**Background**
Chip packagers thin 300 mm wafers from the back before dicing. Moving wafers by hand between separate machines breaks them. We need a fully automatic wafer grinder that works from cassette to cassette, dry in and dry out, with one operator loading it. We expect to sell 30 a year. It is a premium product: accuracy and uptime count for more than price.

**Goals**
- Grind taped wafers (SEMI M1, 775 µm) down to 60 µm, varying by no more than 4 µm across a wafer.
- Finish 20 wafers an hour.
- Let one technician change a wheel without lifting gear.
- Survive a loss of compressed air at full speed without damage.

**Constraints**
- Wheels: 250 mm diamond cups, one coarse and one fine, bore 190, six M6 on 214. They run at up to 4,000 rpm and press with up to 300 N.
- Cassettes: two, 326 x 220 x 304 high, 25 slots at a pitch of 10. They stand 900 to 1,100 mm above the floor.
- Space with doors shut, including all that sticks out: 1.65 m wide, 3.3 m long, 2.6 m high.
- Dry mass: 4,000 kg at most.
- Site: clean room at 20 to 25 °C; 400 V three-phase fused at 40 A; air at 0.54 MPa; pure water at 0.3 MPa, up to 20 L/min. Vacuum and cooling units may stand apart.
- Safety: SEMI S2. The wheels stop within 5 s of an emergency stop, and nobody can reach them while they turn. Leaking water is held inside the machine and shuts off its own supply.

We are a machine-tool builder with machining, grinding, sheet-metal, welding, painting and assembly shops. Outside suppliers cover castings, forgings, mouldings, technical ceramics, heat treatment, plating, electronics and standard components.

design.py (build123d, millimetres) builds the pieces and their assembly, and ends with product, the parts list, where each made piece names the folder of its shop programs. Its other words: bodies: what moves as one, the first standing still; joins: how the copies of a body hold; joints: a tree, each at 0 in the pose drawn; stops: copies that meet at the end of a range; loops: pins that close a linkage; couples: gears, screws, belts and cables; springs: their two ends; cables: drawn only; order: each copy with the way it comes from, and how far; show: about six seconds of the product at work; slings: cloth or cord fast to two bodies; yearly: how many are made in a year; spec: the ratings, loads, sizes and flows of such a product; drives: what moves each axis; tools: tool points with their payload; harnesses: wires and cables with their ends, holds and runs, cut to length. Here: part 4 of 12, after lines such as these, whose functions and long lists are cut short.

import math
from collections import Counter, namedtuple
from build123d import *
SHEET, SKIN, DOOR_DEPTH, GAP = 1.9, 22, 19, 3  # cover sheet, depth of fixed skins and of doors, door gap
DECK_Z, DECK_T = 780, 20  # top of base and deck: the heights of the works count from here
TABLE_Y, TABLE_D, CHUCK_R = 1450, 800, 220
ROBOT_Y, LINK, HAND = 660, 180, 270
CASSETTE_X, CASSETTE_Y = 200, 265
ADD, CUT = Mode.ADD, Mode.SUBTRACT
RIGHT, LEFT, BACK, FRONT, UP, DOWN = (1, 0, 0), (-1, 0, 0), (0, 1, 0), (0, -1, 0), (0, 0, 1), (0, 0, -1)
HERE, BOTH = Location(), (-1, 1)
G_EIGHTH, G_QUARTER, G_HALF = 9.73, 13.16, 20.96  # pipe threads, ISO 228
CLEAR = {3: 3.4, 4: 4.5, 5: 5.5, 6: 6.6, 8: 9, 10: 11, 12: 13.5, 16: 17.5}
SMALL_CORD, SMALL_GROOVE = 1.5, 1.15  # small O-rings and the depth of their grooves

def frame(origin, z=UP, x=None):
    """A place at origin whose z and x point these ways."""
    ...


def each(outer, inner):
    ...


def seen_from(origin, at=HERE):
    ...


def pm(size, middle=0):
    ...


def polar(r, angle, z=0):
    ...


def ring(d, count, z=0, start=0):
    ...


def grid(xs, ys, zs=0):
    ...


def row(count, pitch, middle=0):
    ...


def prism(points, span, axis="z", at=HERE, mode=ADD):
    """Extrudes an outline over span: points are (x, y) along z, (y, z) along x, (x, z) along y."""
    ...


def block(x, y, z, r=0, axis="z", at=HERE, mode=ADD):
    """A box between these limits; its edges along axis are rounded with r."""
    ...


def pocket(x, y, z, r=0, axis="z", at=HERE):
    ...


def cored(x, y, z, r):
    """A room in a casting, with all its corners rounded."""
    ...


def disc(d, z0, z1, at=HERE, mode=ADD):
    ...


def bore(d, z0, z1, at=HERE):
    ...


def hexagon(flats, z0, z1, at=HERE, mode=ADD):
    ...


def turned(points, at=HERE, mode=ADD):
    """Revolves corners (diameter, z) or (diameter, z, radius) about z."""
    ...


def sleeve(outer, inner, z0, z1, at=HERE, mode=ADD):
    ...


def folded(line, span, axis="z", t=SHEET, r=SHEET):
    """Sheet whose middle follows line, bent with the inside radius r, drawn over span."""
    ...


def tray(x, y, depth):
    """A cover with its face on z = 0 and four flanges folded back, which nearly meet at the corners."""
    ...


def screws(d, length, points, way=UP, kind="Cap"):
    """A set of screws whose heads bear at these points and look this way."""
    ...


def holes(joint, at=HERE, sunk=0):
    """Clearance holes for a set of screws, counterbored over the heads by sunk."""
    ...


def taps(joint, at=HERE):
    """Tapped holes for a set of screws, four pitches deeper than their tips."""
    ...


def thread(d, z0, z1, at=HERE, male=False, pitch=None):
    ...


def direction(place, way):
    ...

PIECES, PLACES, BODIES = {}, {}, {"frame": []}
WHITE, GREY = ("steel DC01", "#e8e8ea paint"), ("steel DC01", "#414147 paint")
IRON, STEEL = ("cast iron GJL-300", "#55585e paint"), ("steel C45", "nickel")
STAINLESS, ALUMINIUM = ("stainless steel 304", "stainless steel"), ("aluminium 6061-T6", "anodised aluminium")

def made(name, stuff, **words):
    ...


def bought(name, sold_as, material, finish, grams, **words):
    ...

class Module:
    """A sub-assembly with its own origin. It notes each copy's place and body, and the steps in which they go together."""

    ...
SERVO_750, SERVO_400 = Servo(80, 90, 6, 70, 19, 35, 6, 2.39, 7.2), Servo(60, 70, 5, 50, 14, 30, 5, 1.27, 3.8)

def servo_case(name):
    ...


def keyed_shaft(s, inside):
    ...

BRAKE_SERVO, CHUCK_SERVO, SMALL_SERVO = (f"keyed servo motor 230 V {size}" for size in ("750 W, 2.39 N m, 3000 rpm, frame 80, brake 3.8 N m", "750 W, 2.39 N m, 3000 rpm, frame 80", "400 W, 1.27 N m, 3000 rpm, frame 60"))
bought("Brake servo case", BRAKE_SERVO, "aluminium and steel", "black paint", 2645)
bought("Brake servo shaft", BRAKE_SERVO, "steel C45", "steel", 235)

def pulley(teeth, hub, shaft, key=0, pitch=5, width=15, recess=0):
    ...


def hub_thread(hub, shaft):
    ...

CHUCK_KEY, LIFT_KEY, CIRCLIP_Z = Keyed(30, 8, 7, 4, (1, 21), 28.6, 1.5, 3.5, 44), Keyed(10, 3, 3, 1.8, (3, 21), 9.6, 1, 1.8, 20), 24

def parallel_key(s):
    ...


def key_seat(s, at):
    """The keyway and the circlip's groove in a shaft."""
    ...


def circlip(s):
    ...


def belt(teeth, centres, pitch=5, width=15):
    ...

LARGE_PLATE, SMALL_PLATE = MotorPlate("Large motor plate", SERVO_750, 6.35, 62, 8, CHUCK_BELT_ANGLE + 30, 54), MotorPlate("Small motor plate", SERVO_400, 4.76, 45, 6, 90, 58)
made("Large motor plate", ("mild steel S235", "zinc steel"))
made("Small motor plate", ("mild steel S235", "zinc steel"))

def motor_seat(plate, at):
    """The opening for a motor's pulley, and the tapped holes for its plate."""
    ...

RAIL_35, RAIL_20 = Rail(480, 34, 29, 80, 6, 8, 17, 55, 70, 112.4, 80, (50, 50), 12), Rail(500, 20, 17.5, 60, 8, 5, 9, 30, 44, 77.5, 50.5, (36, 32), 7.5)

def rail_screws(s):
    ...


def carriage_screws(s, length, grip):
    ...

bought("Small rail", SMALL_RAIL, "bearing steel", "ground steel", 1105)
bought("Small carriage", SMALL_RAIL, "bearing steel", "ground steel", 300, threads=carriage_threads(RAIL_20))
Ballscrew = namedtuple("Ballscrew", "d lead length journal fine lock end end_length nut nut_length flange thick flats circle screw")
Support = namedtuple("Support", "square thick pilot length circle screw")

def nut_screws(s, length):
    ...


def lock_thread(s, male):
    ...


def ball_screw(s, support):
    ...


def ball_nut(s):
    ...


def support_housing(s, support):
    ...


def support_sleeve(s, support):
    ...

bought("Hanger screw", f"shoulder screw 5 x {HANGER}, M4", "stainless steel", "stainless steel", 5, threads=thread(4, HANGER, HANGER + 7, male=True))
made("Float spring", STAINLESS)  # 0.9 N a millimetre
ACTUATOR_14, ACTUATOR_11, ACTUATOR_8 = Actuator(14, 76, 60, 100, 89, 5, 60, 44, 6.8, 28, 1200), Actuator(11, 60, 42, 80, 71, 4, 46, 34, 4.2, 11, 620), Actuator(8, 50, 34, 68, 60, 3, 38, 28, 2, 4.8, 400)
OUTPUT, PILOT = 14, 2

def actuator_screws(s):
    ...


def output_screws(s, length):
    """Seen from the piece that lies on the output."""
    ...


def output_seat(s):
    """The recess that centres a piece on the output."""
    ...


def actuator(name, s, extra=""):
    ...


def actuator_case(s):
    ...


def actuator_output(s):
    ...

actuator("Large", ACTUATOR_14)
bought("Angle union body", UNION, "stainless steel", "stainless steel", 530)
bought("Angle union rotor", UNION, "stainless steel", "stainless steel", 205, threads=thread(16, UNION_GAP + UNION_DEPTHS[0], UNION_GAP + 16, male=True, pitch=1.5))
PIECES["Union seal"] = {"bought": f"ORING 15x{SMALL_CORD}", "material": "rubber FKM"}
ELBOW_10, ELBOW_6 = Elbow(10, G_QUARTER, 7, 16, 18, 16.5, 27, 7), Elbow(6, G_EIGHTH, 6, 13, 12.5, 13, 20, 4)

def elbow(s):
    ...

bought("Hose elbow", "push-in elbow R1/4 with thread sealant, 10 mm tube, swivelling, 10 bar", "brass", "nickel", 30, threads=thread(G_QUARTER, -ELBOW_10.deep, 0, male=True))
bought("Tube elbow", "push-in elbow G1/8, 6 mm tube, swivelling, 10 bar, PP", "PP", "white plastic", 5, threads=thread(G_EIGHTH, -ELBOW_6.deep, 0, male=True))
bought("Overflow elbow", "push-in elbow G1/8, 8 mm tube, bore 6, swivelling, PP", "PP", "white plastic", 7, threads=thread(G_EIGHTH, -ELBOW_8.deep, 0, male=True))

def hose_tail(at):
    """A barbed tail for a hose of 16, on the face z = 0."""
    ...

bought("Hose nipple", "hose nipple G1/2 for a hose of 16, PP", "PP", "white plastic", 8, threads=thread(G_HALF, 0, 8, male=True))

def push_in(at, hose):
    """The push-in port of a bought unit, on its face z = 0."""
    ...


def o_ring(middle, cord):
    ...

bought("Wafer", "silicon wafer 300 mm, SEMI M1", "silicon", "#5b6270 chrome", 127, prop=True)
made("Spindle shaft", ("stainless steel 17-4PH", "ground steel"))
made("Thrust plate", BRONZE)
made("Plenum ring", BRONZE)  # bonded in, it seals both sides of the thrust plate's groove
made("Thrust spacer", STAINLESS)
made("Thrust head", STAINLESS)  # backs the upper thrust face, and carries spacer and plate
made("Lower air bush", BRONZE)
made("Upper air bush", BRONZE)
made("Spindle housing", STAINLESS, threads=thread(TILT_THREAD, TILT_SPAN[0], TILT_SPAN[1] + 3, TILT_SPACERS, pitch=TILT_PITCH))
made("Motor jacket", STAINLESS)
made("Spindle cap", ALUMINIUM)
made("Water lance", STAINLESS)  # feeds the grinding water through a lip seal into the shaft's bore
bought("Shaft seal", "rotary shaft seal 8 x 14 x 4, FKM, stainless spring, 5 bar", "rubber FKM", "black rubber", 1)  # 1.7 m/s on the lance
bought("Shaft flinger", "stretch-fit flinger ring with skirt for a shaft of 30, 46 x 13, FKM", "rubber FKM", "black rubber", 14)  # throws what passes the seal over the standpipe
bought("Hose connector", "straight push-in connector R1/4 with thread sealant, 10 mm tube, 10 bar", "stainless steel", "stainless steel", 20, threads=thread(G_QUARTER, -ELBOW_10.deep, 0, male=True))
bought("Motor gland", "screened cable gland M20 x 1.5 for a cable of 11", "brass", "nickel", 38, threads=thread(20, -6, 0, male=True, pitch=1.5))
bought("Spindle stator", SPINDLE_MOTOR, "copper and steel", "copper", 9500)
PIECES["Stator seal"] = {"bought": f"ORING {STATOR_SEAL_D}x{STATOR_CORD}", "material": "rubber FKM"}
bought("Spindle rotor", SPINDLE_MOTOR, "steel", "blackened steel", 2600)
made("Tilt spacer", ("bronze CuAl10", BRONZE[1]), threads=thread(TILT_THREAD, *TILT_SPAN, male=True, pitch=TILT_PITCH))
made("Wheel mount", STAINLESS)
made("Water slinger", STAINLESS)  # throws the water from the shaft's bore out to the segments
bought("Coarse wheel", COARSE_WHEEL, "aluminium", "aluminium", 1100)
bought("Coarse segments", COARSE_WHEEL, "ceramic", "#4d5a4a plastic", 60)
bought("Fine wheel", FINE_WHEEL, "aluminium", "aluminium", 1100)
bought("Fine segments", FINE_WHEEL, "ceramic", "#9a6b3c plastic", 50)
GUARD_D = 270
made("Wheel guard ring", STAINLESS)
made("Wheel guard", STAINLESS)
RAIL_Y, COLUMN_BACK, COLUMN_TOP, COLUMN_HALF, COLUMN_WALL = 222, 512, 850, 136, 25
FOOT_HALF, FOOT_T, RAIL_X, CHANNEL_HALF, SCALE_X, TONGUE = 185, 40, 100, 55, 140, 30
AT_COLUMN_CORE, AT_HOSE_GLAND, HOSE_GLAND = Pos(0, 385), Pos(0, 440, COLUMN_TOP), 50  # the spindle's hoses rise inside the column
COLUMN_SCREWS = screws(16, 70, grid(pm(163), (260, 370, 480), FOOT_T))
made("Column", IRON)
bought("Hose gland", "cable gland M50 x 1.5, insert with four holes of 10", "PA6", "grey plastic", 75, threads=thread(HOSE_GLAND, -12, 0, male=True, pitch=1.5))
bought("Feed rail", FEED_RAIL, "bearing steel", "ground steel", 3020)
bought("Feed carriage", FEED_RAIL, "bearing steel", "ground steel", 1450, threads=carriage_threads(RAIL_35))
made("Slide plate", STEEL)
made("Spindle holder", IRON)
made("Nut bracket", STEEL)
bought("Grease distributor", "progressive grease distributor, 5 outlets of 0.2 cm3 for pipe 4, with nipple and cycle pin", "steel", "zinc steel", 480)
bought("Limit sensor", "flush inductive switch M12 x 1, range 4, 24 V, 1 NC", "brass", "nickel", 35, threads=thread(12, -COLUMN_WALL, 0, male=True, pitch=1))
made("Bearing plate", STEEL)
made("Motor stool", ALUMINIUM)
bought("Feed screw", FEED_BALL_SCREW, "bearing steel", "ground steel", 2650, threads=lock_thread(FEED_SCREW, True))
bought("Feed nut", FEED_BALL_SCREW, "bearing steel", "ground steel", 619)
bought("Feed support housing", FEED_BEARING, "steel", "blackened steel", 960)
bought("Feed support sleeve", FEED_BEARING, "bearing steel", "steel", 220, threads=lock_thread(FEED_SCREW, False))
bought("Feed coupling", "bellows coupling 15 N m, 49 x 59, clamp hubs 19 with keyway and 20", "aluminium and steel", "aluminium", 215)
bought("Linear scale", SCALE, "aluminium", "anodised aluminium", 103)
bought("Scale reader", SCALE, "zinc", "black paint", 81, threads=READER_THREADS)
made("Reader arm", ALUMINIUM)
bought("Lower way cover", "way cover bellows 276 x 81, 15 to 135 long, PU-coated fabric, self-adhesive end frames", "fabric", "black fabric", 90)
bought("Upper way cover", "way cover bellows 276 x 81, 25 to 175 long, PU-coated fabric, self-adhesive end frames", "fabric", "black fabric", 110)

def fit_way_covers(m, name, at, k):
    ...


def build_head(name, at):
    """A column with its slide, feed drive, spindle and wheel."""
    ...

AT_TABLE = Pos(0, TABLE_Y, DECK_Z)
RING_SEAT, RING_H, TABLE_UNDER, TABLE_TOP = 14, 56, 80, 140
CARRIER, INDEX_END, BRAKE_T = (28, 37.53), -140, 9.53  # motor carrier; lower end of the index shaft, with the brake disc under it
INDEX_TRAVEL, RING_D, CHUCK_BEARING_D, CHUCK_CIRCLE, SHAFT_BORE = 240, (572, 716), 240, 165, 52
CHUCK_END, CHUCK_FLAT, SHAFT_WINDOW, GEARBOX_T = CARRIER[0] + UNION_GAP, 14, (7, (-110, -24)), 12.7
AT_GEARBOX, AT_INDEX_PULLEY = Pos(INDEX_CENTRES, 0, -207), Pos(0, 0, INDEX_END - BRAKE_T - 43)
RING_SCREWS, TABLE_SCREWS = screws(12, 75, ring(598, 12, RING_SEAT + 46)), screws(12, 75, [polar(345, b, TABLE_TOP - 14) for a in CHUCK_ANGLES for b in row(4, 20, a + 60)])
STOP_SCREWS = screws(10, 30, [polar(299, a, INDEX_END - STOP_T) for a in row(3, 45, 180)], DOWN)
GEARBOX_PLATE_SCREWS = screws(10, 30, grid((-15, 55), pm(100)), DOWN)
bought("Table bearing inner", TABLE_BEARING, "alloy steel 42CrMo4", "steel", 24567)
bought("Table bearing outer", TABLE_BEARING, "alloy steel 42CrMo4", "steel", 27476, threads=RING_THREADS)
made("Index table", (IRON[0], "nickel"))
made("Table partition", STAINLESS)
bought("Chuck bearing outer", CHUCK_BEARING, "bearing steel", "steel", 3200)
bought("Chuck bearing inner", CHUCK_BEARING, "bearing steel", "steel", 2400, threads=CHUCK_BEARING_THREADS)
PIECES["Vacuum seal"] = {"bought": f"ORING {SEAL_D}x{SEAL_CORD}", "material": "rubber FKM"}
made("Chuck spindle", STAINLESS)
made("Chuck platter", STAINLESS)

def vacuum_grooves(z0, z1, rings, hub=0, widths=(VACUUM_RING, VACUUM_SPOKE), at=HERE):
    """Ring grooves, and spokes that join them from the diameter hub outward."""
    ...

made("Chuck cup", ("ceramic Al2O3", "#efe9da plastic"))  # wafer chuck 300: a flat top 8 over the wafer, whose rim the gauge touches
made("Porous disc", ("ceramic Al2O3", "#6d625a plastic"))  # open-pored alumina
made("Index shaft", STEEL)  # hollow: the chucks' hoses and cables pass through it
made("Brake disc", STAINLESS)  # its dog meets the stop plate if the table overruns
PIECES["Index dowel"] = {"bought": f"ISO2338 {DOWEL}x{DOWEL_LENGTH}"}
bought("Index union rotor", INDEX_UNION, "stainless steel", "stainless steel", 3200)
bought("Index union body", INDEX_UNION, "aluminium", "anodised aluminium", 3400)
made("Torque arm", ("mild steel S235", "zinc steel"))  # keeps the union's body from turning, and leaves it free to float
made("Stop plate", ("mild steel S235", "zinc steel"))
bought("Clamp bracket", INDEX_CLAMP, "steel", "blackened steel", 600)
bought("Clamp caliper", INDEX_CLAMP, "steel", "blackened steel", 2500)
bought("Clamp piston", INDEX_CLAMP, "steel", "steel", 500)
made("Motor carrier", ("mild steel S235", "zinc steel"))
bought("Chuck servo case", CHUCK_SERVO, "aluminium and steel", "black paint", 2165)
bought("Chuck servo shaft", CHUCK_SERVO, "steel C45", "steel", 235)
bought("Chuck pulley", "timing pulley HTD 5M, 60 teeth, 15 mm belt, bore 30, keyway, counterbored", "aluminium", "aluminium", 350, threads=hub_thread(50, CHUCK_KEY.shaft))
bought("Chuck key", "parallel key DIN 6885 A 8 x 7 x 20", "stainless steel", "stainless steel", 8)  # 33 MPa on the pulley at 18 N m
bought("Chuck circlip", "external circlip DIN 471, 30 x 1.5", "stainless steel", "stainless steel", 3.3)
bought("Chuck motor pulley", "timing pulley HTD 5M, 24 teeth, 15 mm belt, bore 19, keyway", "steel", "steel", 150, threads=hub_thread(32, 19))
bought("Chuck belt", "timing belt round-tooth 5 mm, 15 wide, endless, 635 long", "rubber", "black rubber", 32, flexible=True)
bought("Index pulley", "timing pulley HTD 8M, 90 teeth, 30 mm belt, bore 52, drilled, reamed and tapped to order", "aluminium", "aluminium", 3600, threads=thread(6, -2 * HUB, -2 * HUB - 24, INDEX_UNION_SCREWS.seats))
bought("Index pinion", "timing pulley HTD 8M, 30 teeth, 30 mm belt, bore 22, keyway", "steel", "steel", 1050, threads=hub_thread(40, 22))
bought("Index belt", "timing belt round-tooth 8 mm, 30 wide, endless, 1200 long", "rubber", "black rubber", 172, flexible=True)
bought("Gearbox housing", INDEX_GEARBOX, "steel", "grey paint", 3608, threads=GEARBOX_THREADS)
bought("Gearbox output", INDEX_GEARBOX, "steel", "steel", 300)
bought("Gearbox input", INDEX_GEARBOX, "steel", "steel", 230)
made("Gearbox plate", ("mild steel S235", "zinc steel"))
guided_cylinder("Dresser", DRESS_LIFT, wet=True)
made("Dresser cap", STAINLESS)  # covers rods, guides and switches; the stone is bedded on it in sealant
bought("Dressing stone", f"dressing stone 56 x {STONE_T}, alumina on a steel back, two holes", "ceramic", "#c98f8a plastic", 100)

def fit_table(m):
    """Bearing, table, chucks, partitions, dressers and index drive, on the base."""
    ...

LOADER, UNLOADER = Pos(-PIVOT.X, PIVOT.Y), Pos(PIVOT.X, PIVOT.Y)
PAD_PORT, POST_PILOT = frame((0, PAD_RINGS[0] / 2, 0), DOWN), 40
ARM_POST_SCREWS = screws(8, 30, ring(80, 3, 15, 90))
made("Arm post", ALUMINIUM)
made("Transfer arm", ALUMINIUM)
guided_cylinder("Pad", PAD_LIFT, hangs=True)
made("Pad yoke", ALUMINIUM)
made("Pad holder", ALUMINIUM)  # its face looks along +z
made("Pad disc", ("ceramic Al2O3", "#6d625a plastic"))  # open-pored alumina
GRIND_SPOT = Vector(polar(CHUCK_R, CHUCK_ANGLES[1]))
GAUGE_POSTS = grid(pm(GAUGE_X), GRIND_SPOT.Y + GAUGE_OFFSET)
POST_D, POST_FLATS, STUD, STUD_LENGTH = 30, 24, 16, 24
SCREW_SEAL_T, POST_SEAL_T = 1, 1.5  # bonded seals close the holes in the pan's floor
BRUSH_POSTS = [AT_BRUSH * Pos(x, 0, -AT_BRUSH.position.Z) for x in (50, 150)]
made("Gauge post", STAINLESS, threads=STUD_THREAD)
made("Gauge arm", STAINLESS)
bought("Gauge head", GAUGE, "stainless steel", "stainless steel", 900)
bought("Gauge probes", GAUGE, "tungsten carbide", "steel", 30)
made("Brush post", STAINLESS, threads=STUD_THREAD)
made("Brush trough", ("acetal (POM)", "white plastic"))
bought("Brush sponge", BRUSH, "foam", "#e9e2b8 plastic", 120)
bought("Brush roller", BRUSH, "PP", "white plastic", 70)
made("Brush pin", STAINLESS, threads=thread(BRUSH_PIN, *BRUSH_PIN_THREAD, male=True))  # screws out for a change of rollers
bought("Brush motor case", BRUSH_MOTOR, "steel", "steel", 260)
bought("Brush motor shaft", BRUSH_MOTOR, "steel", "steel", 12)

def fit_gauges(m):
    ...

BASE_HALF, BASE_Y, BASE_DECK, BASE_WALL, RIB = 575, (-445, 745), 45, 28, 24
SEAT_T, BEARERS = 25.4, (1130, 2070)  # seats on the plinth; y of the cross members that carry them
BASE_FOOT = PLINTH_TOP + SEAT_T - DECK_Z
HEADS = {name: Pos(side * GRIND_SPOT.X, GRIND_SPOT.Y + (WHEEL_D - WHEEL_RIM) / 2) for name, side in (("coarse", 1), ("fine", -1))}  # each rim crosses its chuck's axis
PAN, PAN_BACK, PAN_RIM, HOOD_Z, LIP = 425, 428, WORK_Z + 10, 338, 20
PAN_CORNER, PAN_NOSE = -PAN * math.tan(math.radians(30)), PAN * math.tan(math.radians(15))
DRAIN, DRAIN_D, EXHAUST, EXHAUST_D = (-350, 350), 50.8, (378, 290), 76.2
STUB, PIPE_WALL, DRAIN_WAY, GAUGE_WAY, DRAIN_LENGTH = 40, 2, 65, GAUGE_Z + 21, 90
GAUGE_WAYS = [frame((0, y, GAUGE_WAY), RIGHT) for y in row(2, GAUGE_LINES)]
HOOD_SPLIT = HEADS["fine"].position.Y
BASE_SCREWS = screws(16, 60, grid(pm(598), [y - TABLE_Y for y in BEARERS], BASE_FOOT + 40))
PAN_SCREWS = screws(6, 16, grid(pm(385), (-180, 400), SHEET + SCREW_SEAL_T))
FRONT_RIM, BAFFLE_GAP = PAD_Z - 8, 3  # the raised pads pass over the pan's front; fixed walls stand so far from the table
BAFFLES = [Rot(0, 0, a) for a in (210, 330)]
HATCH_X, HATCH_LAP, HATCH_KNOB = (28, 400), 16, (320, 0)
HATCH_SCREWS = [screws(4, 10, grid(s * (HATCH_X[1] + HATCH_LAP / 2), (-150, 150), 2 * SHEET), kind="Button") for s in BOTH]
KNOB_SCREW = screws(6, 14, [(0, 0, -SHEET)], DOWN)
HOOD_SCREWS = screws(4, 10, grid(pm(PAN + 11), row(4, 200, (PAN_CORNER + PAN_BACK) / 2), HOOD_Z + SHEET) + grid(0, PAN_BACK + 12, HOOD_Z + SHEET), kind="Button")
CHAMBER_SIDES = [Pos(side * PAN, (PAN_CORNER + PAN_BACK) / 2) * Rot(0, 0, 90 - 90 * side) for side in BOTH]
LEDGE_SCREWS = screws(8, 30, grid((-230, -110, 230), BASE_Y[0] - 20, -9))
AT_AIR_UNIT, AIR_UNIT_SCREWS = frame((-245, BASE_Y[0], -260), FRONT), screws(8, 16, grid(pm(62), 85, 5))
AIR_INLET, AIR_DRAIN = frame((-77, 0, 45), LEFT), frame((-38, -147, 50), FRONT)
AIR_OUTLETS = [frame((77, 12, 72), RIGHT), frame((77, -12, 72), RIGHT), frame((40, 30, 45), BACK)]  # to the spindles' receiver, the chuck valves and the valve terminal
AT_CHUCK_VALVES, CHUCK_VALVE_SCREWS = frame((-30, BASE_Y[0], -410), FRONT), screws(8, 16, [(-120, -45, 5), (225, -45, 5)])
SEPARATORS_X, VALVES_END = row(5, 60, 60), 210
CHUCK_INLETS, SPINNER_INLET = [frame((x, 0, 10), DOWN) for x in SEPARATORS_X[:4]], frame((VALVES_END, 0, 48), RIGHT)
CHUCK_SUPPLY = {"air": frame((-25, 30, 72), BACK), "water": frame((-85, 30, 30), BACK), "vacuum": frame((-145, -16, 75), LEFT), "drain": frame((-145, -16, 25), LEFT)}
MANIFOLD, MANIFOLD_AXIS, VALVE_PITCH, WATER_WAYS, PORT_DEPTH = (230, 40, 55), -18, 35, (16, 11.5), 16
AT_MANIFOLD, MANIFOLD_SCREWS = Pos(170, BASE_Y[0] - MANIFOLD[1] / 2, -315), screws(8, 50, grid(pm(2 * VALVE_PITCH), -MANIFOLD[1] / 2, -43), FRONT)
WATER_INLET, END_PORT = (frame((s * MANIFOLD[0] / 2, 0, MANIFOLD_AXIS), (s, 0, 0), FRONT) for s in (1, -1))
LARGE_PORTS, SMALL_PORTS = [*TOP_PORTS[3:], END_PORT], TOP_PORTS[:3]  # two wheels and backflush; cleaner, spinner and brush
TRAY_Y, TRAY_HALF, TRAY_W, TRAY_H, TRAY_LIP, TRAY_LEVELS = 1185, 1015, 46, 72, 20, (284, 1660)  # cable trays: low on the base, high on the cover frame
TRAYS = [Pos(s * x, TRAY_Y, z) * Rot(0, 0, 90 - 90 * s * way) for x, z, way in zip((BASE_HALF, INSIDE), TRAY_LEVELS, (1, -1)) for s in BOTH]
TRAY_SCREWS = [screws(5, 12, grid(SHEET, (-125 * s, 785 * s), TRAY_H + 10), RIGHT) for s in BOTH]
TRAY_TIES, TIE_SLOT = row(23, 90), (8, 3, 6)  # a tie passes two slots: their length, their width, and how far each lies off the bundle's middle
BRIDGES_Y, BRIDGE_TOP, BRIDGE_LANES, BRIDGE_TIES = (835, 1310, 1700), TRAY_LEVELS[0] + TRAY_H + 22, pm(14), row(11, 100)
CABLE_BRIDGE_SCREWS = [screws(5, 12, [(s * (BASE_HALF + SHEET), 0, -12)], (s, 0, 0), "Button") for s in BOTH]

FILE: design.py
SPINDLE_WAY, SPINDLE_WAY_D, LUG_T = frame((400, BASE_Y[0], -480), BACK), 50, 1.5  # the spindles' eight hoses enter the base here
BASE_EARTH = screws(6, 16, [(-BASE_HALF - LUG_T, 450, -330)], LEFT)


RING_BOSS, RING_PILOT, BASE_WELL, KEY_H = 636, 5, 560, 6
COLUMN_KEYS = [(pm(GRIND_SPOT.X + FOOT_HALF), (HOOD_SPLIT + RAIL_Y - 12, HOOD_SPLIT + RAIL_Y)), (pm(GRIND_SPOT.X - FOOT_HALF), (520, 700))]  # machined edges that locate the columns
BASE_LUGS = grid(pm(BASE_HALF + 13), [y - TABLE_Y for y in BEARERS])
DRIVE_PADS, DRIVE_PAD_Z, LEDGE_HALF = (315, 445), AT_GEARBOX.position.Z + GEARBOX_T, 270
GASKET_T, GASKET_SEAT, POST_PAD, OVERFLOW_WAY = 2, 1.6, 36, frame((0, -PAN - 0.85, 100), FRONT)


def pan_outline(grow=0, r=0):
    side = [(PAN_NOSE + 1 + 0.3 * grow, -PAN - 4 - grow, r), (PAN + 4 + grow, PAN_CORNER - 2 - 0.6 * grow, r), (PAN + 4 + grow, PAN_BACK + 5 + grow, r)]
    return side + [(-x, y, r) for x, y, r in side[::-1]]


def base_casting():
    """A ribbed box, open below, with a ring boss round the well for the table's drives."""
    inner_x, inner_y, under, ribs = pm(BASE_HALF - BASE_WALL), (BASE_Y[0] + BASE_WALL, BASE_Y[1] - BASE_WALL), -BASE_DECK, INDEX_END + 8
    block(pm(BASE_HALF), BASE_Y, (BASE_FOOT, 0), 30)
    for y in ((inner_y[0], 470 - RIB / 2), (470 + RIB / 2, inner_y[1])):  # a wall stands under the columns' faces
        cored(inner_x, y, (BASE_FOOT + 35, under), 15)
    for y in ((BASE_Y[0] + 80, 440), (500, BASE_Y[1] - 80)):
        pocket(pm(BASE_HALF - 80), y, (BASE_FOOT, BASE_FOOT + 35), 40)
    block(pm(RIB / 2), (470, inner_y[1]), (-380, under), at=grid((-353, 0, 353), 0))
    block(pm(RIB / 2), (inner_y[0], 470), (ribs, under), at=grid(pm(150), 0))
    block(inner_x, pm(20), (ribs, under), at=grid(0, pm(100)))
    block(DRIVE_PADS, pm(20), (DRIVE_PAD_Z, under), at=grid(0, pm(100)))
    disc(RING_BOSS, INDEX_END, RING_SEAT)
    bore(BASE_WELL, INDEX_END, RING_SEAT)
    block(pm(LEDGE_HALF), (BASE_Y[0] - 40, BASE_Y[0]), (-65, -DECK_T))  # ledge for the deck
    block(pm(30), pm(50), (BASE_FOOT, BASE_FOOT + 43), 8, at=BASE_LUGS)
    pocket(pm(BASE_HALF), pm(135), (-470, -240), 50, "x", grid(0, (-130, 250)))  # hand and sling holes
    pocket(pm(90), (440, BASE_Y[1]), (-480, -300), 50, "y", grid(pm(180), 0))
    bore(SPINDLE_WAY_D, 0, BASE_WALL + 12, SPINDLE_WAY)


made("Base", IRON)
def make_base():
    with BuildPart() as p:
        base_casting()
        prism(pan_outline(1, 12), (-GASKET_SEAT, 0), mode=CUT)  # seat of the pan's gasket
        sleeve(RING_BOSS, BASE_WELL, -GASKET_SEAT, 0)
        disc(POST_PAD, -GASKET_SEAT, 0, GAUGE_POSTS)
        sleeve(RING_D[0] - 0.1, BASE_WELL, RING_SEAT, RING_SEAT + RING_PILOT)  # centres the table's bearing
        for x, y in COLUMN_KEYS:
            block(x, y, (0, KEY_H))
        bore(DRAIN_WAY, -BASE_DECK, 0, DRAIN)
        bore(24, -BASE_DECK, 0, [LOADER, UNLOADER])
        bore(DRAIN_WAY, -BASE_DECK, 0, each(list(HEADS.values()), AT_COLUMN_CORE))  # the spindles' hoses
        bore(POST_PILOT, -6, 0, [LOADER, UNLOADER])
        holes(BASE_SCREWS, sunk=4)
        taps(RING_SCREWS)
        taps(PAN_SCREWS)
        taps(LEDGE_SCREWS)
        taps(COLUMN_SCREWS, list(HEADS.values()))
        taps(ARM_POST_SCREWS, [LOADER, UNLOADER])
        bore(STUD, -STUD_LENGTH - 8, 0, GAUGE_POSTS + BRUSH_POSTS)
        taps(STOP_SCREWS)
        taps(GEARBOX_PLATE_SCREWS, AT_GEARBOX)
        taps(AIR_UNIT_SCREWS, AT_AIR_UNIT)
        taps(CHUCK_VALVE_SCREWS, AT_CHUCK_VALVES)
        bore(20, 0, BASE_WALL + 12, each(AT_CHUCK_VALVES, CHUCK_INLETS))
        taps(MANIFOLD_SCREWS, AT_MANIFOLD)
        for at, joint in zip(TRAYS, TRAY_SCREWS):
            taps(joint, seen_from(AT_TABLE, at))
        taps(BASE_EARTH)
    return p.part


def tie_slots(at):
    """Pairs of slots for ties round a bundle that lies along x."""
    long, wide, off = TIE_SLOT
    pocket(pm(long / 2), pm(wide / 2), pm(SHEET), at=each(at, grid(0, pm(off))))


made("Cable bridge", GREY)
def make_cable_bridge():
    with BuildPart() as p:
        tray(pm(BASE_HALF), pm(32), 22)
        tie_slots(grid(BRIDGE_TIES, BRIDGE_LANES))
        for joint in CABLE_BRIDGE_SCREWS:
            taps(joint)
    return p.part


made("Cable tray", GREY)
def make_cable_tray():
    with BuildPart() as p:
        folded([(SHEET / 2, TRAY_H + 20), (SHEET / 2, SHEET / 2), (TRAY_W - SHEET / 2, SHEET / 2), (TRAY_W - SHEET / 2, TRAY_LIP)], pm(TRAY_HALF), "y")
        pocket(pm(8), pm(10), pm(8), at=grid((0, TRAY_W), row(7, 270)))  # drain slots
        for joint in TRAY_SCREWS:
            holes(joint)
        tie_slots(each(grid(TRAY_W / 2, TRAY_TIES), Rot(0, 0, 90)))
        bore(CLEAR[5], 0, SHEET, [frame((0, s * (y - TRAY_Y), TRAY_H + 10), RIGHT) for s in BOTH for y in BRIDGES_Y[::2]])
    return p.part


made("Pan floor", STAINLESS)
def make_pan_floor():
    with BuildPart() as p:
        prism(pan_outline(r=2), (0, SHEET))
        bore(738, 0, SHEET)
        bore(DRAIN_D - 2 * PIPE_WALL, 0, SHEET, DRAIN)
        bore(CLEAR[STUD], 0, SHEET, GAUGE_POSTS)
        holes(PAN_SCREWS)
    return p.part


made("Pan gasket", ("rubber EPDM", "black rubber"))  # squeezed by a fifth
def make_pan_gasket():
    with BuildPart() as p:
        prism(pan_outline(r=12), (-GASKET_T, 0))
        bore(738, -GASKET_T, 0)
        bore(DRAIN_WAY, -GASKET_T, 0, DRAIN)
        bore(POST_PAD + 2, -GASKET_T, 0, GAUGE_POSTS)
        holes(PAN_SCREWS)
    return p.part


made("Pan collar", STAINLESS)  # stands up inside the table's skirt
def make_pan_collar():
    with BuildPart() as p:
        sleeve(748, 748 - 2 * SHEET, SHEET, 64)
    return p.part


made("Pan front", STAINLESS)
def make_pan_front():
    with BuildPart() as p:
        folded([(-PAN, PAN_CORNER - 0.85), (-PAN_NOSE, -PAN - 0.85), (PAN_NOSE, -PAN - 0.85), (PAN, PAN_CORNER - 0.85)], (SHEET, FRONT_RIM))
        bore(14, *pm(SHEET), OVERFLOW_WAY)
    return p.part


made("Pan baffle", STAINLESS)  # closes the chamber under the apron, from the table to the pan's corner; the loading bay drains beneath its inner end
def make_pan_baffle():
    inner, outer = TABLE_D / 2 + BAFFLE_GAP, (PAN - 0.75 * SHEET) / math.cos(math.radians(30))
    with BuildPart() as p:
        prism([(inner, SHEET), (outer, SHEET), (outer, PAN_RIM - 0.5), (inner, PAN_RIM - 0.5), (inner, 37, 1), (377, 37), (377, 16), (inner, 16, 1)], pm(SHEET / 2), "y")
    return p.part


bought("Screw seal", "bonded seal M6, 6.7 x 11 x 1, stainless steel and FKM", "stainless steel", "stainless steel", 0.4)
def make_screw_seal():
    with BuildPart() as p:
        sleeve(11, 6.7, -SCREW_SEAL_T, 0)
    return p.part


bought("Small screw seal", "bonded seal M5, 5.7 x 10 x 1, stainless steel and FKM", "stainless steel", "stainless steel", 0.3)
def make_small_screw_seal():
    with BuildPart() as p:
        sleeve(10, 5.7, -SCREW_SEAL_T, 0)
    return p.part


bought("Post seal", "bonded seal M16, 16.7 x 24 x 1.5, stainless steel and FKM", "stainless steel", "stainless steel", 2)
def make_post_seal():
    with BuildPart() as p:
        sleeve(24, 16.7, -POST_SEAL_T, 0)
    return p.part


CHAMBER_WALL = [(0, SHEET), (0, HOOD_Z - SHEET / 2), (LIP, HOOD_Z - SHEET / 2)]
made("Chamber side", STAINLESS)
def make_chamber_side():
    with BuildPart() as p:
        folded(CHAMBER_WALL, pm((PAN_BACK - PAN_CORNER) / 2), "y")
        bore(14, *pm(SHEET), GAUGE_WAYS)
        taps(HOOD_SCREWS, seen_from(CHAMBER_SIDES[1]))
    return p.part


AT_CHAMBER_BACK = Pos(0, PAN_BACK + SHEET / 2)
made("Chamber back", STAINLESS)
def make_chamber_back():
    with BuildPart() as p:
        folded(CHAMBER_WALL, pm(PAN + 3), "x")
        taps(HOOD_SCREWS, seen_from(AT_CHAMBER_BACK))
    return p.part


bought("Grommet", "rubber grommet for a hole of 14 in sheet of 2, bore 8", "rubber", "black rubber", 1.3)
def make_grommet():
    with BuildPart() as p:
        turned([(8, -4), (13, -4), (16, -SHEET / 2), (14, -SHEET / 2), (14, SHEET / 2), (19, SHEET / 2), (19, 3, 1), (8, 3)])
    return p.part


made("Drain pipe", STAINLESS)
def make_drain_pipe():
    with BuildPart() as p:
        sleeve(DRAIN_D, DRAIN_D - 2 * PIPE_WALL, -DRAIN_LENGTH, 0)
    return p.part


made("Hood rear", STAINLESS)
def make_hood_rear():
    with BuildPart() as p:
        block(pm(PAN + LIP), (HOOD_SPLIT + 0.5, PAN_BACK + LIP), (0, SHEET))
        bore(GUARD_D + 6, 0, SHEET, list(HEADS.values()))
        bore(EXHAUST_D - 2 * PIPE_WALL, 0, SHEET, EXHAUST)
        holes(HOOD_SCREWS, (0, 0, -HOOD_Z))
    return p.part


made("Exhaust stub", STAINLESS)
def make_exhaust_stub():
    with BuildPart() as p:
        sleeve(EXHAUST_D, EXHAUST_D - 2 * PIPE_WALL, 0, STUB)
    return p.part


def hatch_outline(lap=0):
    inner, outer, slope = HATCH_X[0] - lap, HATCH_X[1] + lap, math.tan(math.radians(30))
    return [(inner, HOOD_SPLIT - 0.5), *[(x, 34 - lap - x * slope, 6) for x in (inner, outer)], (outer, HOOD_SPLIT - 0.5)]


made("Hood lid", STAINLESS)  # stays on; a hatch opens before each wheel
def make_hood_lid():
    side = [(PAN, PAN_CORNER - 5), (PAN + LIP, PAN_CORNER - 5), (PAN + LIP, HOOD_SPLIT - 0.5)]
    with BuildPart() as p:
        prism([(0, -5, 5)] + side + [(-x, y) for x, y in side[::-1]], (0, SHEET))
        prism(hatch_outline(), pm(SHEET), at=[HERE, Rot(0, 180, 0)], mode=CUT)
        holes(HOOD_SCREWS, (0, 0, -HOOD_Z))
        for joint in HATCH_SCREWS:
            taps(joint)
    return p.part


made("Hood hatch", STAINLESS)  # for a change of wheels it lifts past the transfer arm, and leaves through the folding door; the left one is turned over
def make_hood_hatch():
    with BuildPart() as p:
        prism(hatch_outline(HATCH_LAP), (SHEET, 2 * SHEET))
        bore(GUARD_D + 6, SHEET, 2 * SHEET, HEADS["coarse"])
        bore(CLEAR[KNOB_SCREW.d], SHEET, 2 * SHEET, HATCH_KNOB)
        holes(HATCH_SCREWS[1])
    return p.part


bought("Hatch knob", "mushroom knob 32 with a tapped insert M6", "PA6", "black plastic", 14, threads=thread(6, 0, 14))
def make_hatch_knob():
    with BuildPart() as p:
        turned([(6, 0), (16, 0), (16, 14), (32, 19, 2), (32, 26, 4), (0, 26), (0, 14), (6, 14)])
    return p.part


made("Hood divider", STAINLESS)  # over the table's partition, it keeps the coarse wheel's grit from the fine station
def make_hood_divider():
    edge, back = TABLE_D / 2 + BAFFLE_GAP + 1, PAN_BACK - BAFFLE_GAP
    with BuildPart() as p:
        prism([(2, 0), (2, PAN_RIM - HOOD_Z), (edge, PAN_RIM - HOOD_Z, 2), (edge, TABLE_TOP - HOOD_Z), (back, TABLE_TOP - HOOD_Z), (back, 0)], pm(SHEET / 2), "x")
    return p.part


made("Hood apron", STAINLESS)  # meets the table's partitions
def make_hood_apron():
    with BuildPart() as p:
        folded([polar(486, 210)[:2], (0, 0), polar(486, 330)[:2]], (PAN_RIM - HOOD_Z, 0))
    return p.part


bought("Air unit", "air service unit G1/2: shut-off valve, filter-regulator with automatic drain, 0.01 micron filter, pressure switch", "aluminium", "light grey paint", 1400)
def make_air_unit():
    with BuildPart() as p:
        block(pm(77), (-20, 97), (0, 5), 4)
        block(pm(77), pm(30), (5, 85), 4)
        disc(56, 30, 147, [frame((x, 0, 50), FRONT) for x in pm(38)])  # bowls
        disc(44, 30, 100, frame((-20, 0, 55), BACK))  # knob
        disc(42, 85, 103, (-38, 0))  # gauge
        hose_tail(AIR_INLET)
        push_in([*AIR_OUTLETS, AIR_DRAIN], 10)
        holes(AIR_UNIT_SCREWS)
        sockets("Air unit")
    return p.part


bought("Chuck valves", "wet vacuum manifold, 5 stations, each with water separator, 5 micron filter, vacuum switch and solenoid valves for vacuum, air, pure water and drain, PVDF and FKM, 24 V",
       "PVDF", "white plastic", 6500)
def make_chuck_valves():
    with BuildPart() as p:
        block((-145, VALVES_END + 28), (-58, 30), (0, 5), 4)
        block((-145, VALVES_END), pm(30), (5, 90), 4)
        turned([(0, 30), (54, 30), (54, 115, 12), (0, 115)], [frame((x, 0, 48), FRONT) for x in SEPARATORS_X])  # bowls
        block(pm(11), pm(11), (90, 120), 3, at=each(grid(SEPARATORS_X, 0), grid(pm(13), pm(13))))  # coils
        bore(10, 0, 10, CHUCK_INLETS[:3])
        bore(6, 0, 10, CHUCK_INLETS[3])
        push_in(SPINNER_INLET, 10)
        push_in(list(CHUCK_SUPPLY.values()), 10)
        holes(CHUCK_VALVE_SCREWS)
        sockets("Chuck valves")
    return p.part


made("Water manifold", STAINLESS)  # the last valve closes the gallery, so that no dead leg is left
def make_water_manifold():
    long, wide, high = MANIFOLD
    with BuildPart() as p:
        block(pm(long / 2), pm(wide / 2), (-high, 0), 2)
        turned([(0, 0), (G_HALF, 0), (G_HALF, -PORT_DEPTH), (WATER_WAYS[0], -PORT_DEPTH), (WATER_WAYS[0], -long / 2), (0, -long / 2 - 4.8)], WATER_INLET, CUT)
        bore(WATER_WAYS[1], -long / 2, 0, END_PORT)
        for ports, fitting in ((LARGE_PORTS, ELBOW_10), (SMALL_PORTS, ELBOW_6)):
            bore(fitting.port, -PORT_DEPTH, 0, ports)
        holes(MANIFOLD_SCREWS)
    return p.part


COIL_Z, COIL_PLUG = (34, 64), (22, 0, 52)


def solenoid_valve(name, s):
    """An angle valve that screws into its manifold; the push-in outlet swivels."""
    with BuildPart() as p:
        add(elbow(s))
        turned([(0, s.axis + s.tube / 2 + 1), (s.body, s.axis + s.tube / 2 + 1), (24, COIL_Z[0] - 6), (24, COIL_Z[0]), (0, COIL_Z[0])])  # diaphragm's bonnet
        block(pm(12), pm(11), COIL_Z, 3)
        hexagon(10, COIL_Z[1], COIL_Z[1] + 4)
        block((12, COIL_PLUG[0]), pm(8), pm(8, COIL_PLUG[2]), 2, "x")
        sockets(name)
    return p.part


bought("Large water valve", "solenoid valve for pure water, PVDF and FKM, G1/4 to tube 10, bore 7, with flow switch, 24 V 6 W", "PVDF", "white plastic", 120, threads=thread(G_QUARTER, -ELBOW_10.deep, 0, male=True))
def make_large_water_valve():
    return solenoid_valve("Large water valve", ELBOW_10)


bought("Small water valve", "solenoid valve for pure water, PVDF and FKM, G1/8 to tube 6, bore 4, with throttle screw, 24 V 3 W", "PVDF", "white plastic", 95, threads=thread(G_EIGHTH, -ELBOW_6.deep, 0, male=True))
def make_small_water_valve():  # set to 0.3 L/min for the brush, whose overflow takes 0.7; to 2 for cleaner and spinner
    with BuildPart() as p:
        add(solenoid_valve("Small water valve", ELBOW_6))
        disc(7, 5, 14, frame((0, 0, ELBOW_6.axis), LEFT))
    return p.part


def fit_services(base):
    """Air, vacuum and pure water are shared out on the front of the base."""
    base.put("Air unit", AT_AIR_UNIT, FRONT)
    base.screw(AIR_UNIT_SCREWS, AT_AIR_UNIT)
    base.put("Chuck valves", AT_CHUCK_VALVES, FRONT, 130)
    base.screw(CHUCK_VALVE_SCREWS, AT_CHUCK_VALVES)
    m = Module("water supply", base.at * AT_MANIFOLD)
    m.put("Water manifold")
    m.put("Hose nipple", WATER_INLET * frame((0, 0, 0), DOWN), RIGHT, 15)
    for piece, ports in (("Large water valve", LARGE_PORTS), ("Small water valve", SMALL_PORTS)):
        for port in ports:
            m.put(piece, port, tuple(direction(port, UP)), 80)
    base.take(m, FRONT, 100)
    base.screw(MANIFOLD_SCREWS, AT_MANIFOLD)


def fit_hatches(base):
    top = Pos(0, 0, HOOD_Z)
    for s, joint, name in zip(BOTH, HATCH_SCREWS, ("fine", "coarse")):
        m, knob = Module(f"{name} hatch", base.at * top), Pos(s * HATCH_KNOB[0], HATCH_KNOB[1], 2 * SHEET)
        m.put("Hood hatch", HERE if s > 0 else Pos(0, 0, 3 * SHEET) * Rot(0, 180, 0))
        m.put("Hatch knob", knob)
        m.screw(KNOB_SCREW, knob)
        base.take(m, [(0, 0, 190), (0, -145, 0), (0, 0, 500)])
        base.screw(joint, top)


def build_grinder():
    """The base with all that stands on it."""
    m, pan = Module("grinder", AT_TABLE), Module("pan", AT_TABLE)
    m.put("Base")
    m.screw(BASE_EARTH)
    floor = pan.put("Pan floor")
    pan.put("Pan collar", weld=floor)
    pan.put("Drain pipe", DRAIN, DOWN, weld=floor)
    sides = pan.put("Chamber side", CHAMBER_SIDES, weld=floor)
    pan.put("Chamber back", AT_CHAMBER_BACK, BACK, weld=[floor, *sides])
    for at, side in zip(BAFFLES, sides):
        pan.put("Pan baffle", at, travel=350, weld=[floor, side])
    pan.put("Pan front", way=FRONT, weld=[floor, *sides])  # all seams of the pan are welded through, and tested with water
    m.put("Pan gasket")
    m.take(pan)
    m.put("Screw seal", PAN_SCREWS.seats, travel=350)
    m.screw(PAN_SCREWS)
    for at in CHAMBER_SIDES:
        m.put("Grommet", each(at, GAUGE_WAYS), tuple(direction(at, RIGHT)), 20)
    m.put("Grommet", OVERFLOW_WAY, FRONT, 20)
    fit_table(m)
    fit_gauges(m)
    rear, lid = Module("hood", AT_TABLE * Pos(0, 0, HOOD_Z)), Module("lid", AT_TABLE * Pos(0, 0, HOOD_Z))
    rear.put("Exhaust stub", (*EXHAUST, SHEET), weld=rear.put("Hood rear"))
    sheet = lid.put("Hood lid")
    lid.put("Hood apron", way=DOWN, weld=sheet)
    lid.put("Hood divider", way=DOWN, weld=sheet)
    m.take(lid)
    m.take(rear)
    m.screw(HOOD_SCREWS)
    for k, (name, at) in enumerate(HEADS.items(), 1):
        m.take(build_head(name, AT_TABLE * at), UP, 1200)
        m.screw(COLUMN_SCREWS, at, then=[(0, 0, 5), (0, 300, 0)])
        fit_way_covers(m, name, at, k)
    fit_services(m)
    return m


# ============================================================ wafer robot
# Origin: on the lift's axis, in the top of the deck. Each link lies on its actuator's output and points along x.
AT_DECK = Pos(0, ROBOT_Y, DECK_Z)
LIFT_TOP, LIFT_RANGE, LIFT_TUBE, LIFT_BLOCK, BUFFER, LIFT_FLAT, LIFT_HUB = 90, (-50, 250), 380, 166, 20, 4.5, 11
UPPER_T, FORE_T, WRIST_T, BLADE_T, CABLE_WAY = 60, 52, 8, 3, 32
HAND_Z = LIFT_TOP + 3 * OUTPUT + UPPER_T + FORE_T + WRIST_T + BLADE_T
MAST_Y, MAST_FOOT, SMALL_TEETH, SMALL_CENTRES = 100, LIFT_TOP + LIFT_RANGE[0] - LIFT_TUBE - LIFT_BLOCK - BUFFER, 32, 100
LIFT_SCREW, LIFT_SUPPORT = Ballscrew(16, 10, 470, 12, 1, 8, LIFT_KEY.shaft, 29, 28, 57, 48, 10, 40, 38, 5), Support(44, 10, 36, 27, 44, 4)
AT_SHELF, AT_LIFT_SUPPORT = Pos(0, 0, LIFT_TOP - LIFT_TUBE), Pos(85, 0, MAST_FOOT)
AT_LIFT_NUT, AT_LIFT_MOTOR = AT_SHELF * Pos(85, 0) * Rot(0, 0, 90), frame((85, -SMALL_CENTRES, MAST_FOOT), DOWN, LEFT)
LIFT_RAIL, AT_LIFT_PULLEY = frame((0, MAST_Y, -273), FRONT, UP), frame((0, 0, -LIFT_HUB), DOWN, FRONT)
LIFT_CARRIAGES = [frame((0, MAST_Y, LIFT_TOP - LIFT_TUBE - z), FRONT, UP) for z in (45, 126)]
LIFT_BUFFERS = [Pos(0, 62, MAST_FOOT), frame((0, 66, -DECK_T), DOWN)]
MAST_SCREWS, MAST_FOOT_SCREWS = screws(8, 30, grid(row(3, 60), MAST_Y + 11, -9)), screws(6, 25, grid(row(3, 60), MAST_Y + 11, MAST_FOOT - 10), DOWN)
LIFT_SUPPORT_SCREWS = screws(4, 20, ring(LIFT_SUPPORT.circle, 4, LIFT_SUPPORT.thick, 45))
LIFT_TUBE_D, TUBE_PILOT, WIPER, SHELF_T, SHELF_FRONT = 100, 82, (110, 7), 15, -55
LIFT_TUBE_SCREWS, LIFT_CARRIAGE_SCREWS = screws(5, 35, ring(ACTUATOR_14.circle, 4, -SHELF_T, 45), DOWN), carriage_screws(RAIL_20, 20, 15)
MAST_HALF, MAST_FACES, MAST_TOP = 74, (MAST_Y - 2, MAST_Y + 24), 3 - DECK_T
BLADE_PORT, BLADE_FORK, BLADE_PADS = (0, 0), (140, 0), [(HAND + 55, y) for y in pm(80.5)]
BLADE_WAYS = [(BLADE_PORT, BLADE_FORK), *[way for x, y in BLADE_PADS for way in ((BLADE_FORK, (215, y)), ((215, y), (x, y)))]]
FOIL_T, FOIL_SEAT, BLADE_SEAL, BLADE_PAD_D, BLADE_GROOVE = 0.46, 0.5, 4, 18, 2

BLADE_SCREWS = screws(4, 10, grid((24, 72), pm(16), WRIST_T + BLADE_T), kind="Button")


def robot_angles(x, y, heading):
    """Shoulder, elbow and wrist angles that bring the wafer's centre to (x, y), with the hand pointing along heading."""
    wrist = Vector(x, y - ROBOT_Y) - Vector(polar(HAND, heading))
    spread = math.degrees(math.acos(wrist.length / (2 * LINK)))
    shoulder = (math.degrees(math.atan2(wrist.Y, wrist.X)) + 90) % 360 - 90 - spread
    return shoulder, 2 * spread, heading - shoulder - 2 * spread


DRAWN_OUT = 320
ROBOT_POSE = robot_angles(-CASSETTE_X, CASSETTE_Y + DRAWN_OUT, 270)


made("Lift mast", ALUMINIUM)
def make_lift_mast():
    with BuildPart() as p:
        block(pm(MAST_HALF), MAST_FACES, (MAST_FOOT, MAST_TOP))
        pocket(pm(RAIL_20.wide / 2 + 0.05), (MAST_FACES[0], MAST_Y), (MAST_FOOT, MAST_TOP))  # lines the rail up
        taps(rail_screws(RAIL_20), LIFT_RAIL)
        taps(MAST_SCREWS)
        taps(MAST_FOOT_SCREWS)
    return p.part


made("Lift foot", ALUMINIUM)
def make_lift_foot():
    with BuildPart() as p:
        prism([(-80, MAST_Y + 24, 5), (-80, 40, 5), (30, -140, 8), (144, -140, 8), (144, MAST_Y + 24, 5)], (-10, 0))
        up = Pos(0, 0, -MAST_FOOT)
        bore(26, -10, 0, up * AT_LIFT_SUPPORT)
        motor_seat(SMALL_PLATE, up * AT_LIFT_MOTOR)
        bore(6, -10, 0, up * LIFT_BUFFERS[0])
        holes(MAST_FOOT_SCREWS, up)
        taps(LIFT_SUPPORT_SCREWS, up * AT_LIFT_SUPPORT)
    return p.part


made("Lift bracket", ALUMINIUM)
def make_lift_bracket():
    back = MAST_Y - RAIL_20.top
    with BuildPart() as p:
        prism([(SHELF_FRONT, 0), (back, 0), (back, -LIFT_BLOCK), (back - SHELF_T, -LIFT_BLOCK), (back - SHELF_T, -SHELF_T), (SHELF_FRONT, -SHELF_T)], (-60, 115), "x")
        bore(TUBE_PILOT, -4, 0)
        bore(40, -SHELF_T, 0)  # cables
        bore(LIFT_SCREW.nut + 0.1, -SHELF_T, 0, seen_from(AT_SHELF, AT_LIFT_NUT))
        taps(nut_screws(LIFT_SCREW, 20), seen_from(AT_SHELF, AT_LIFT_NUT))
        holes(LIFT_CARRIAGE_SCREWS, seen_from(AT_SHELF, LIFT_CARRIAGES))
        holes(LIFT_TUBE_SCREWS)
    return p.part


made("Lift tube", ALUMINIUM)
def make_lift_tube():
    seat = ACTUATOR_14.body + 0.1
    with BuildPart() as p:
        turned([(seat, -3), (TUBE_PILOT - 1.5, -3), (TUBE_PILOT - 0.05, -2), (TUBE_PILOT - 0.05, 0), (LIFT_TUBE_D, 0), (LIFT_TUBE_D, LIFT_TUBE - 3), (LIFT_TUBE_D - 2, LIFT_TUBE),
                (seat + 2, LIFT_TUBE), (seat, LIFT_TUBE - 1)])
        taps(LIFT_TUBE_SCREWS)
        taps(actuator_screws(ACTUATOR_14), (0, 0, LIFT_TUBE))
    return p.part


bought("Lift wiper", "press-in rod wiper 100 x 110 x 7", "rubber PU", "blue plastic", 16)
def make_lift_wiper():
    with BuildPart() as p:
        turned([(102, -WIPER[1]), (WIPER[0], -WIPER[1]), (WIPER[0], 0), (106, 0), (101, 3), (LIFT_TUBE_D + 0.1, 3), (102, 0)])
    return p.part


LIFT_BALL_SCREW, LIFT_BEARING = "ball screw and nut 16 x 10, thread 470 long, 10.8 kN", "flanged angular contact bearing pair 12 with lock nut, pilot 36"
bought("Lift screw", LIFT_BALL_SCREW, "bearing steel", "ground steel", 730, threads=lock_thread(LIFT_SCREW, True))
def make_lift_screw():
    with BuildPart() as p:
        add(ball_screw(LIFT_SCREW, LIFT_SUPPORT))
        pocket(pm(4), (-LIFT_SCREW.end, -LIFT_FLAT), (-20, -10.5))  # flat for the pulley's set screw
        key_seat(LIFT_KEY, AT_LIFT_PULLEY)
    return p.part


bought("Lift nut", LIFT_BALL_SCREW, "bearing steel", "ground steel", 241)
def make_lift_nut():
    return ball_nut(LIFT_SCREW)


bought("Lift support housing", LIFT_BEARING, "steel", "blackened steel", 130)
def make_lift_support_housing():
    return support_housing(LIFT_SCREW, LIFT_SUPPORT)


bought("Lift support sleeve", LIFT_BEARING, "bearing steel", "steel", 40, threads=lock_thread(LIFT_SCREW, False))
def make_lift_support_sleeve():
    return support_sleeve(LIFT_SCREW, LIFT_SUPPORT)


bought("Lift servo case", SMALL_SERVO + ", brake", "aluminium and steel", "black paint", 1440)
def make_lift_servo_case():
    return servo_case("Lift")


bought("Lift servo shaft", SMALL_SERVO + ", brake", "steel C45", "steel", 120)
def make_lift_servo_shaft():
    return keyed_shaft(SERVO_400, 70)


bought("Small motor pulley", "timing pulley HTD 5M, 32 teeth, 15 mm belt, bore 14, keyway", "aluminium", "aluminium", 110, threads=hub_thread(30, 14))
def make_small_motor_pulley():
    return pulley(SMALL_TEETH, 30, SERVO_400.shaft, SERVO_400.key)


bought("Lift pulley", "timing pulley HTD 5M, 32 teeth, 15 mm belt, bore 10, keyway, counterbored", "aluminium", "aluminium", 110, threads=hub_thread(24, 10))
def make_lift_pulley():
    return pulley(SMALL_TEETH, 24, LIFT_SCREW.end, LIFT_KEY.wide, recess=LIFT_KEY.recess)


bought("Lift key", "parallel key DIN 6885 A 3 x 3 x 18", "stainless steel", "stainless steel", 1.2)  # 42 MPa on the pulley at 3.8 N m
def make_lift_key():
    return parallel_key(LIFT_KEY)


bought("Lift circlip", "external circlip DIN 471, 10 x 1", "stainless steel", "stainless steel", 0.4, flexible=True)
def make_lift_circlip():
    return circlip(LIFT_KEY)


bought("Small belt", "timing belt round-tooth 5 mm, 15 wide, endless, 360 long", "rubber", "black rubber", 18, flexible=True)
def make_small_belt():
    return belt((SMALL_TEETH, SMALL_TEETH), SMALL_CENTRES)


bought("Lift buffer", "rubber buffer 20 x 20, stud M6", "rubber", "black rubber", 16, threads=thread(6, -9, 0, male=True))
def make_lift_buffer():
    with BuildPart() as p:
        turned([(0, -9), (6, -9), (6, 0), (20, 0), (20, BUFFER, 2), (0, BUFFER)])
    return p.part


actuator("Elbow", ACTUATOR_11)
def make_elbow_actuator_case():
    with BuildPart() as p:
        add(actuator_case(ACTUATOR_11))
        sockets("Elbow actuator case")
    return p.part


def make_elbow_actuator_output():
    return actuator_output(ACTUATOR_11)


WRIST_PORT = frame((-ACTUATOR_8.body / 2, 0, 3.5 - ACTUATOR_8.length), LEFT)
actuator("Wrist", ACTUATOR_8, ", with a rotary vacuum feed-through in its shaft")  # no tube has to twist through the wrist's full turn
def make_wrist_actuator_case():
    with BuildPart() as p:
        add(actuator_case(ACTUATOR_8))
        disc(ACTUATOR_8.size, -ACTUATOR_8.length, 2 - ACTUATOR_8.length)
        bore(2, -ACTUATOR_8.body / 2, 0, WRIST_PORT)
        sockets("Wrist actuator case")
    return p.part


def make_wrist_actuator_output():
    with BuildPart() as p:
        add(actuator_output(ACTUATOR_8))
        sleeve(ACTUATOR_8.size, 3, -8, OUTPUT)
        sleeve(ACTUATOR_8.size - 0.1, 3, 6 - ACTUATOR_8.length, -8)
    return p.part


def link(thick, root, tip):
    r = tip.flange / 2 + 2
    with BuildPart() as p:
        block((-r, LINK + r), pm(r), (-PILOT, thick), r)
        output_seat(root)
        bore(tip.body + 0.1, 3, thick, (LINK, 0))
        pocket((r, LINK - r - 4), pm(r - 8), (-PILOT, thick - 5), 10)
        pocket((-6, LINK + 6), pm(6), (-PILOT, CABLE_WAY), 6)  # way for cables and the vacuum tube
        holes(output_screws(root, 35), sunk=thick)
        taps(actuator_screws(tip), (LINK, 0, thick))
    return p.part


made("Upper arm", ALUMINIUM)
def make_upper_arm():
    return link(UPPER_T, ACTUATOR_14, ACTUATOR_11)


made("Forearm", ALUMINIUM)
def make_forearm():
    return link(FORE_T, ACTUATOR_11, ACTUATOR_8)


made("Wrist plate", ALUMINIUM)
def make_wrist_plate():
    with BuildPart() as p:
        prism([(-26, -26, 26), (82, -26, 4), (82, 26, 4), (-26, 26, 26)], (-PILOT, WRIST_T))
        output_seat(ACTUATOR_8)
        bore(3, 0, WRIST_T, BLADE_PORT)  # bedded in sealant on the actuator's feed-through
        bore(BLADE_SEAL + 2 * SMALL_CORD + 0.5, WRIST_T - SMALL_GROOVE, WRIST_T, BLADE_PORT)
        holes(output_screws(ACTUATOR_8, 12), sunk=4)
        taps(BLADE_SCREWS)
    return p.part


PIECES["Blade seal"] = {"bought": f"ORING {BLADE_SEAL}x{SMALL_CORD}", "material": "rubber FKM"}
def make_blade_seal():
    return o_ring(BLADE_SEAL + SMALL_CORD, SMALL_CORD)


def blade_ways(width, high, mode):
    """The forked track from the port to the three suction pads, in the blade's underside."""
    with BuildSketch(Plane.XY.offset(WRIST_T)) as track:
        for a, b in (map(Vector, way) for way in BLADE_WAYS):
            SlotCenterPoint((a + b) / 2, b, width)
    extrude(track.sketch, amount=high, mode=mode)


made("Robot blade", ("ceramic Al2O3", "#efe9da plastic"))  # end effector: 3 thick and 190 wide, for shelves at 10 with tips 256 apart
def make_robot_blade():
    top = WRIST_T + BLADE_T
    side = [(-26, 26, 26), (110, 26, 30), (190, 95, 30), (HAND + 80, 95, 10), (HAND + 80, 66, 10), (HAND - 66, 66, 60)]
    with BuildPart() as p:
        prism([(x, -y, r) for x, y, r in side] + side[::-1], (WRIST_T, top))
        blade_ways(12, FOIL_SEAT, CUT)
        blade_ways(4, BLADE_T / 2, CUT)  # vacuum channel
        bore(2, WRIST_T, top, [BLADE_FORK, *BLADE_PADS])
        vacuum_grooves(top - 0.5, top, [BLADE_PAD_D], widths=2 * [BLADE_GROOVE], at=[BLADE_FORK, *BLADE_PADS])  # suction pads: 64 MPa in a wafer of 0.05 at 0.8 bar
        holes(BLADE_SCREWS)
    return p.part


made("Blade foil", STAINLESS)  # closes the channel
def make_blade_foil():
    with BuildPart() as p:
        blade_ways(11, FOIL_T, ADD)
        bore(3, 0, WRIST_T + FOIL_T, BLADE_PORT)
    return p.part
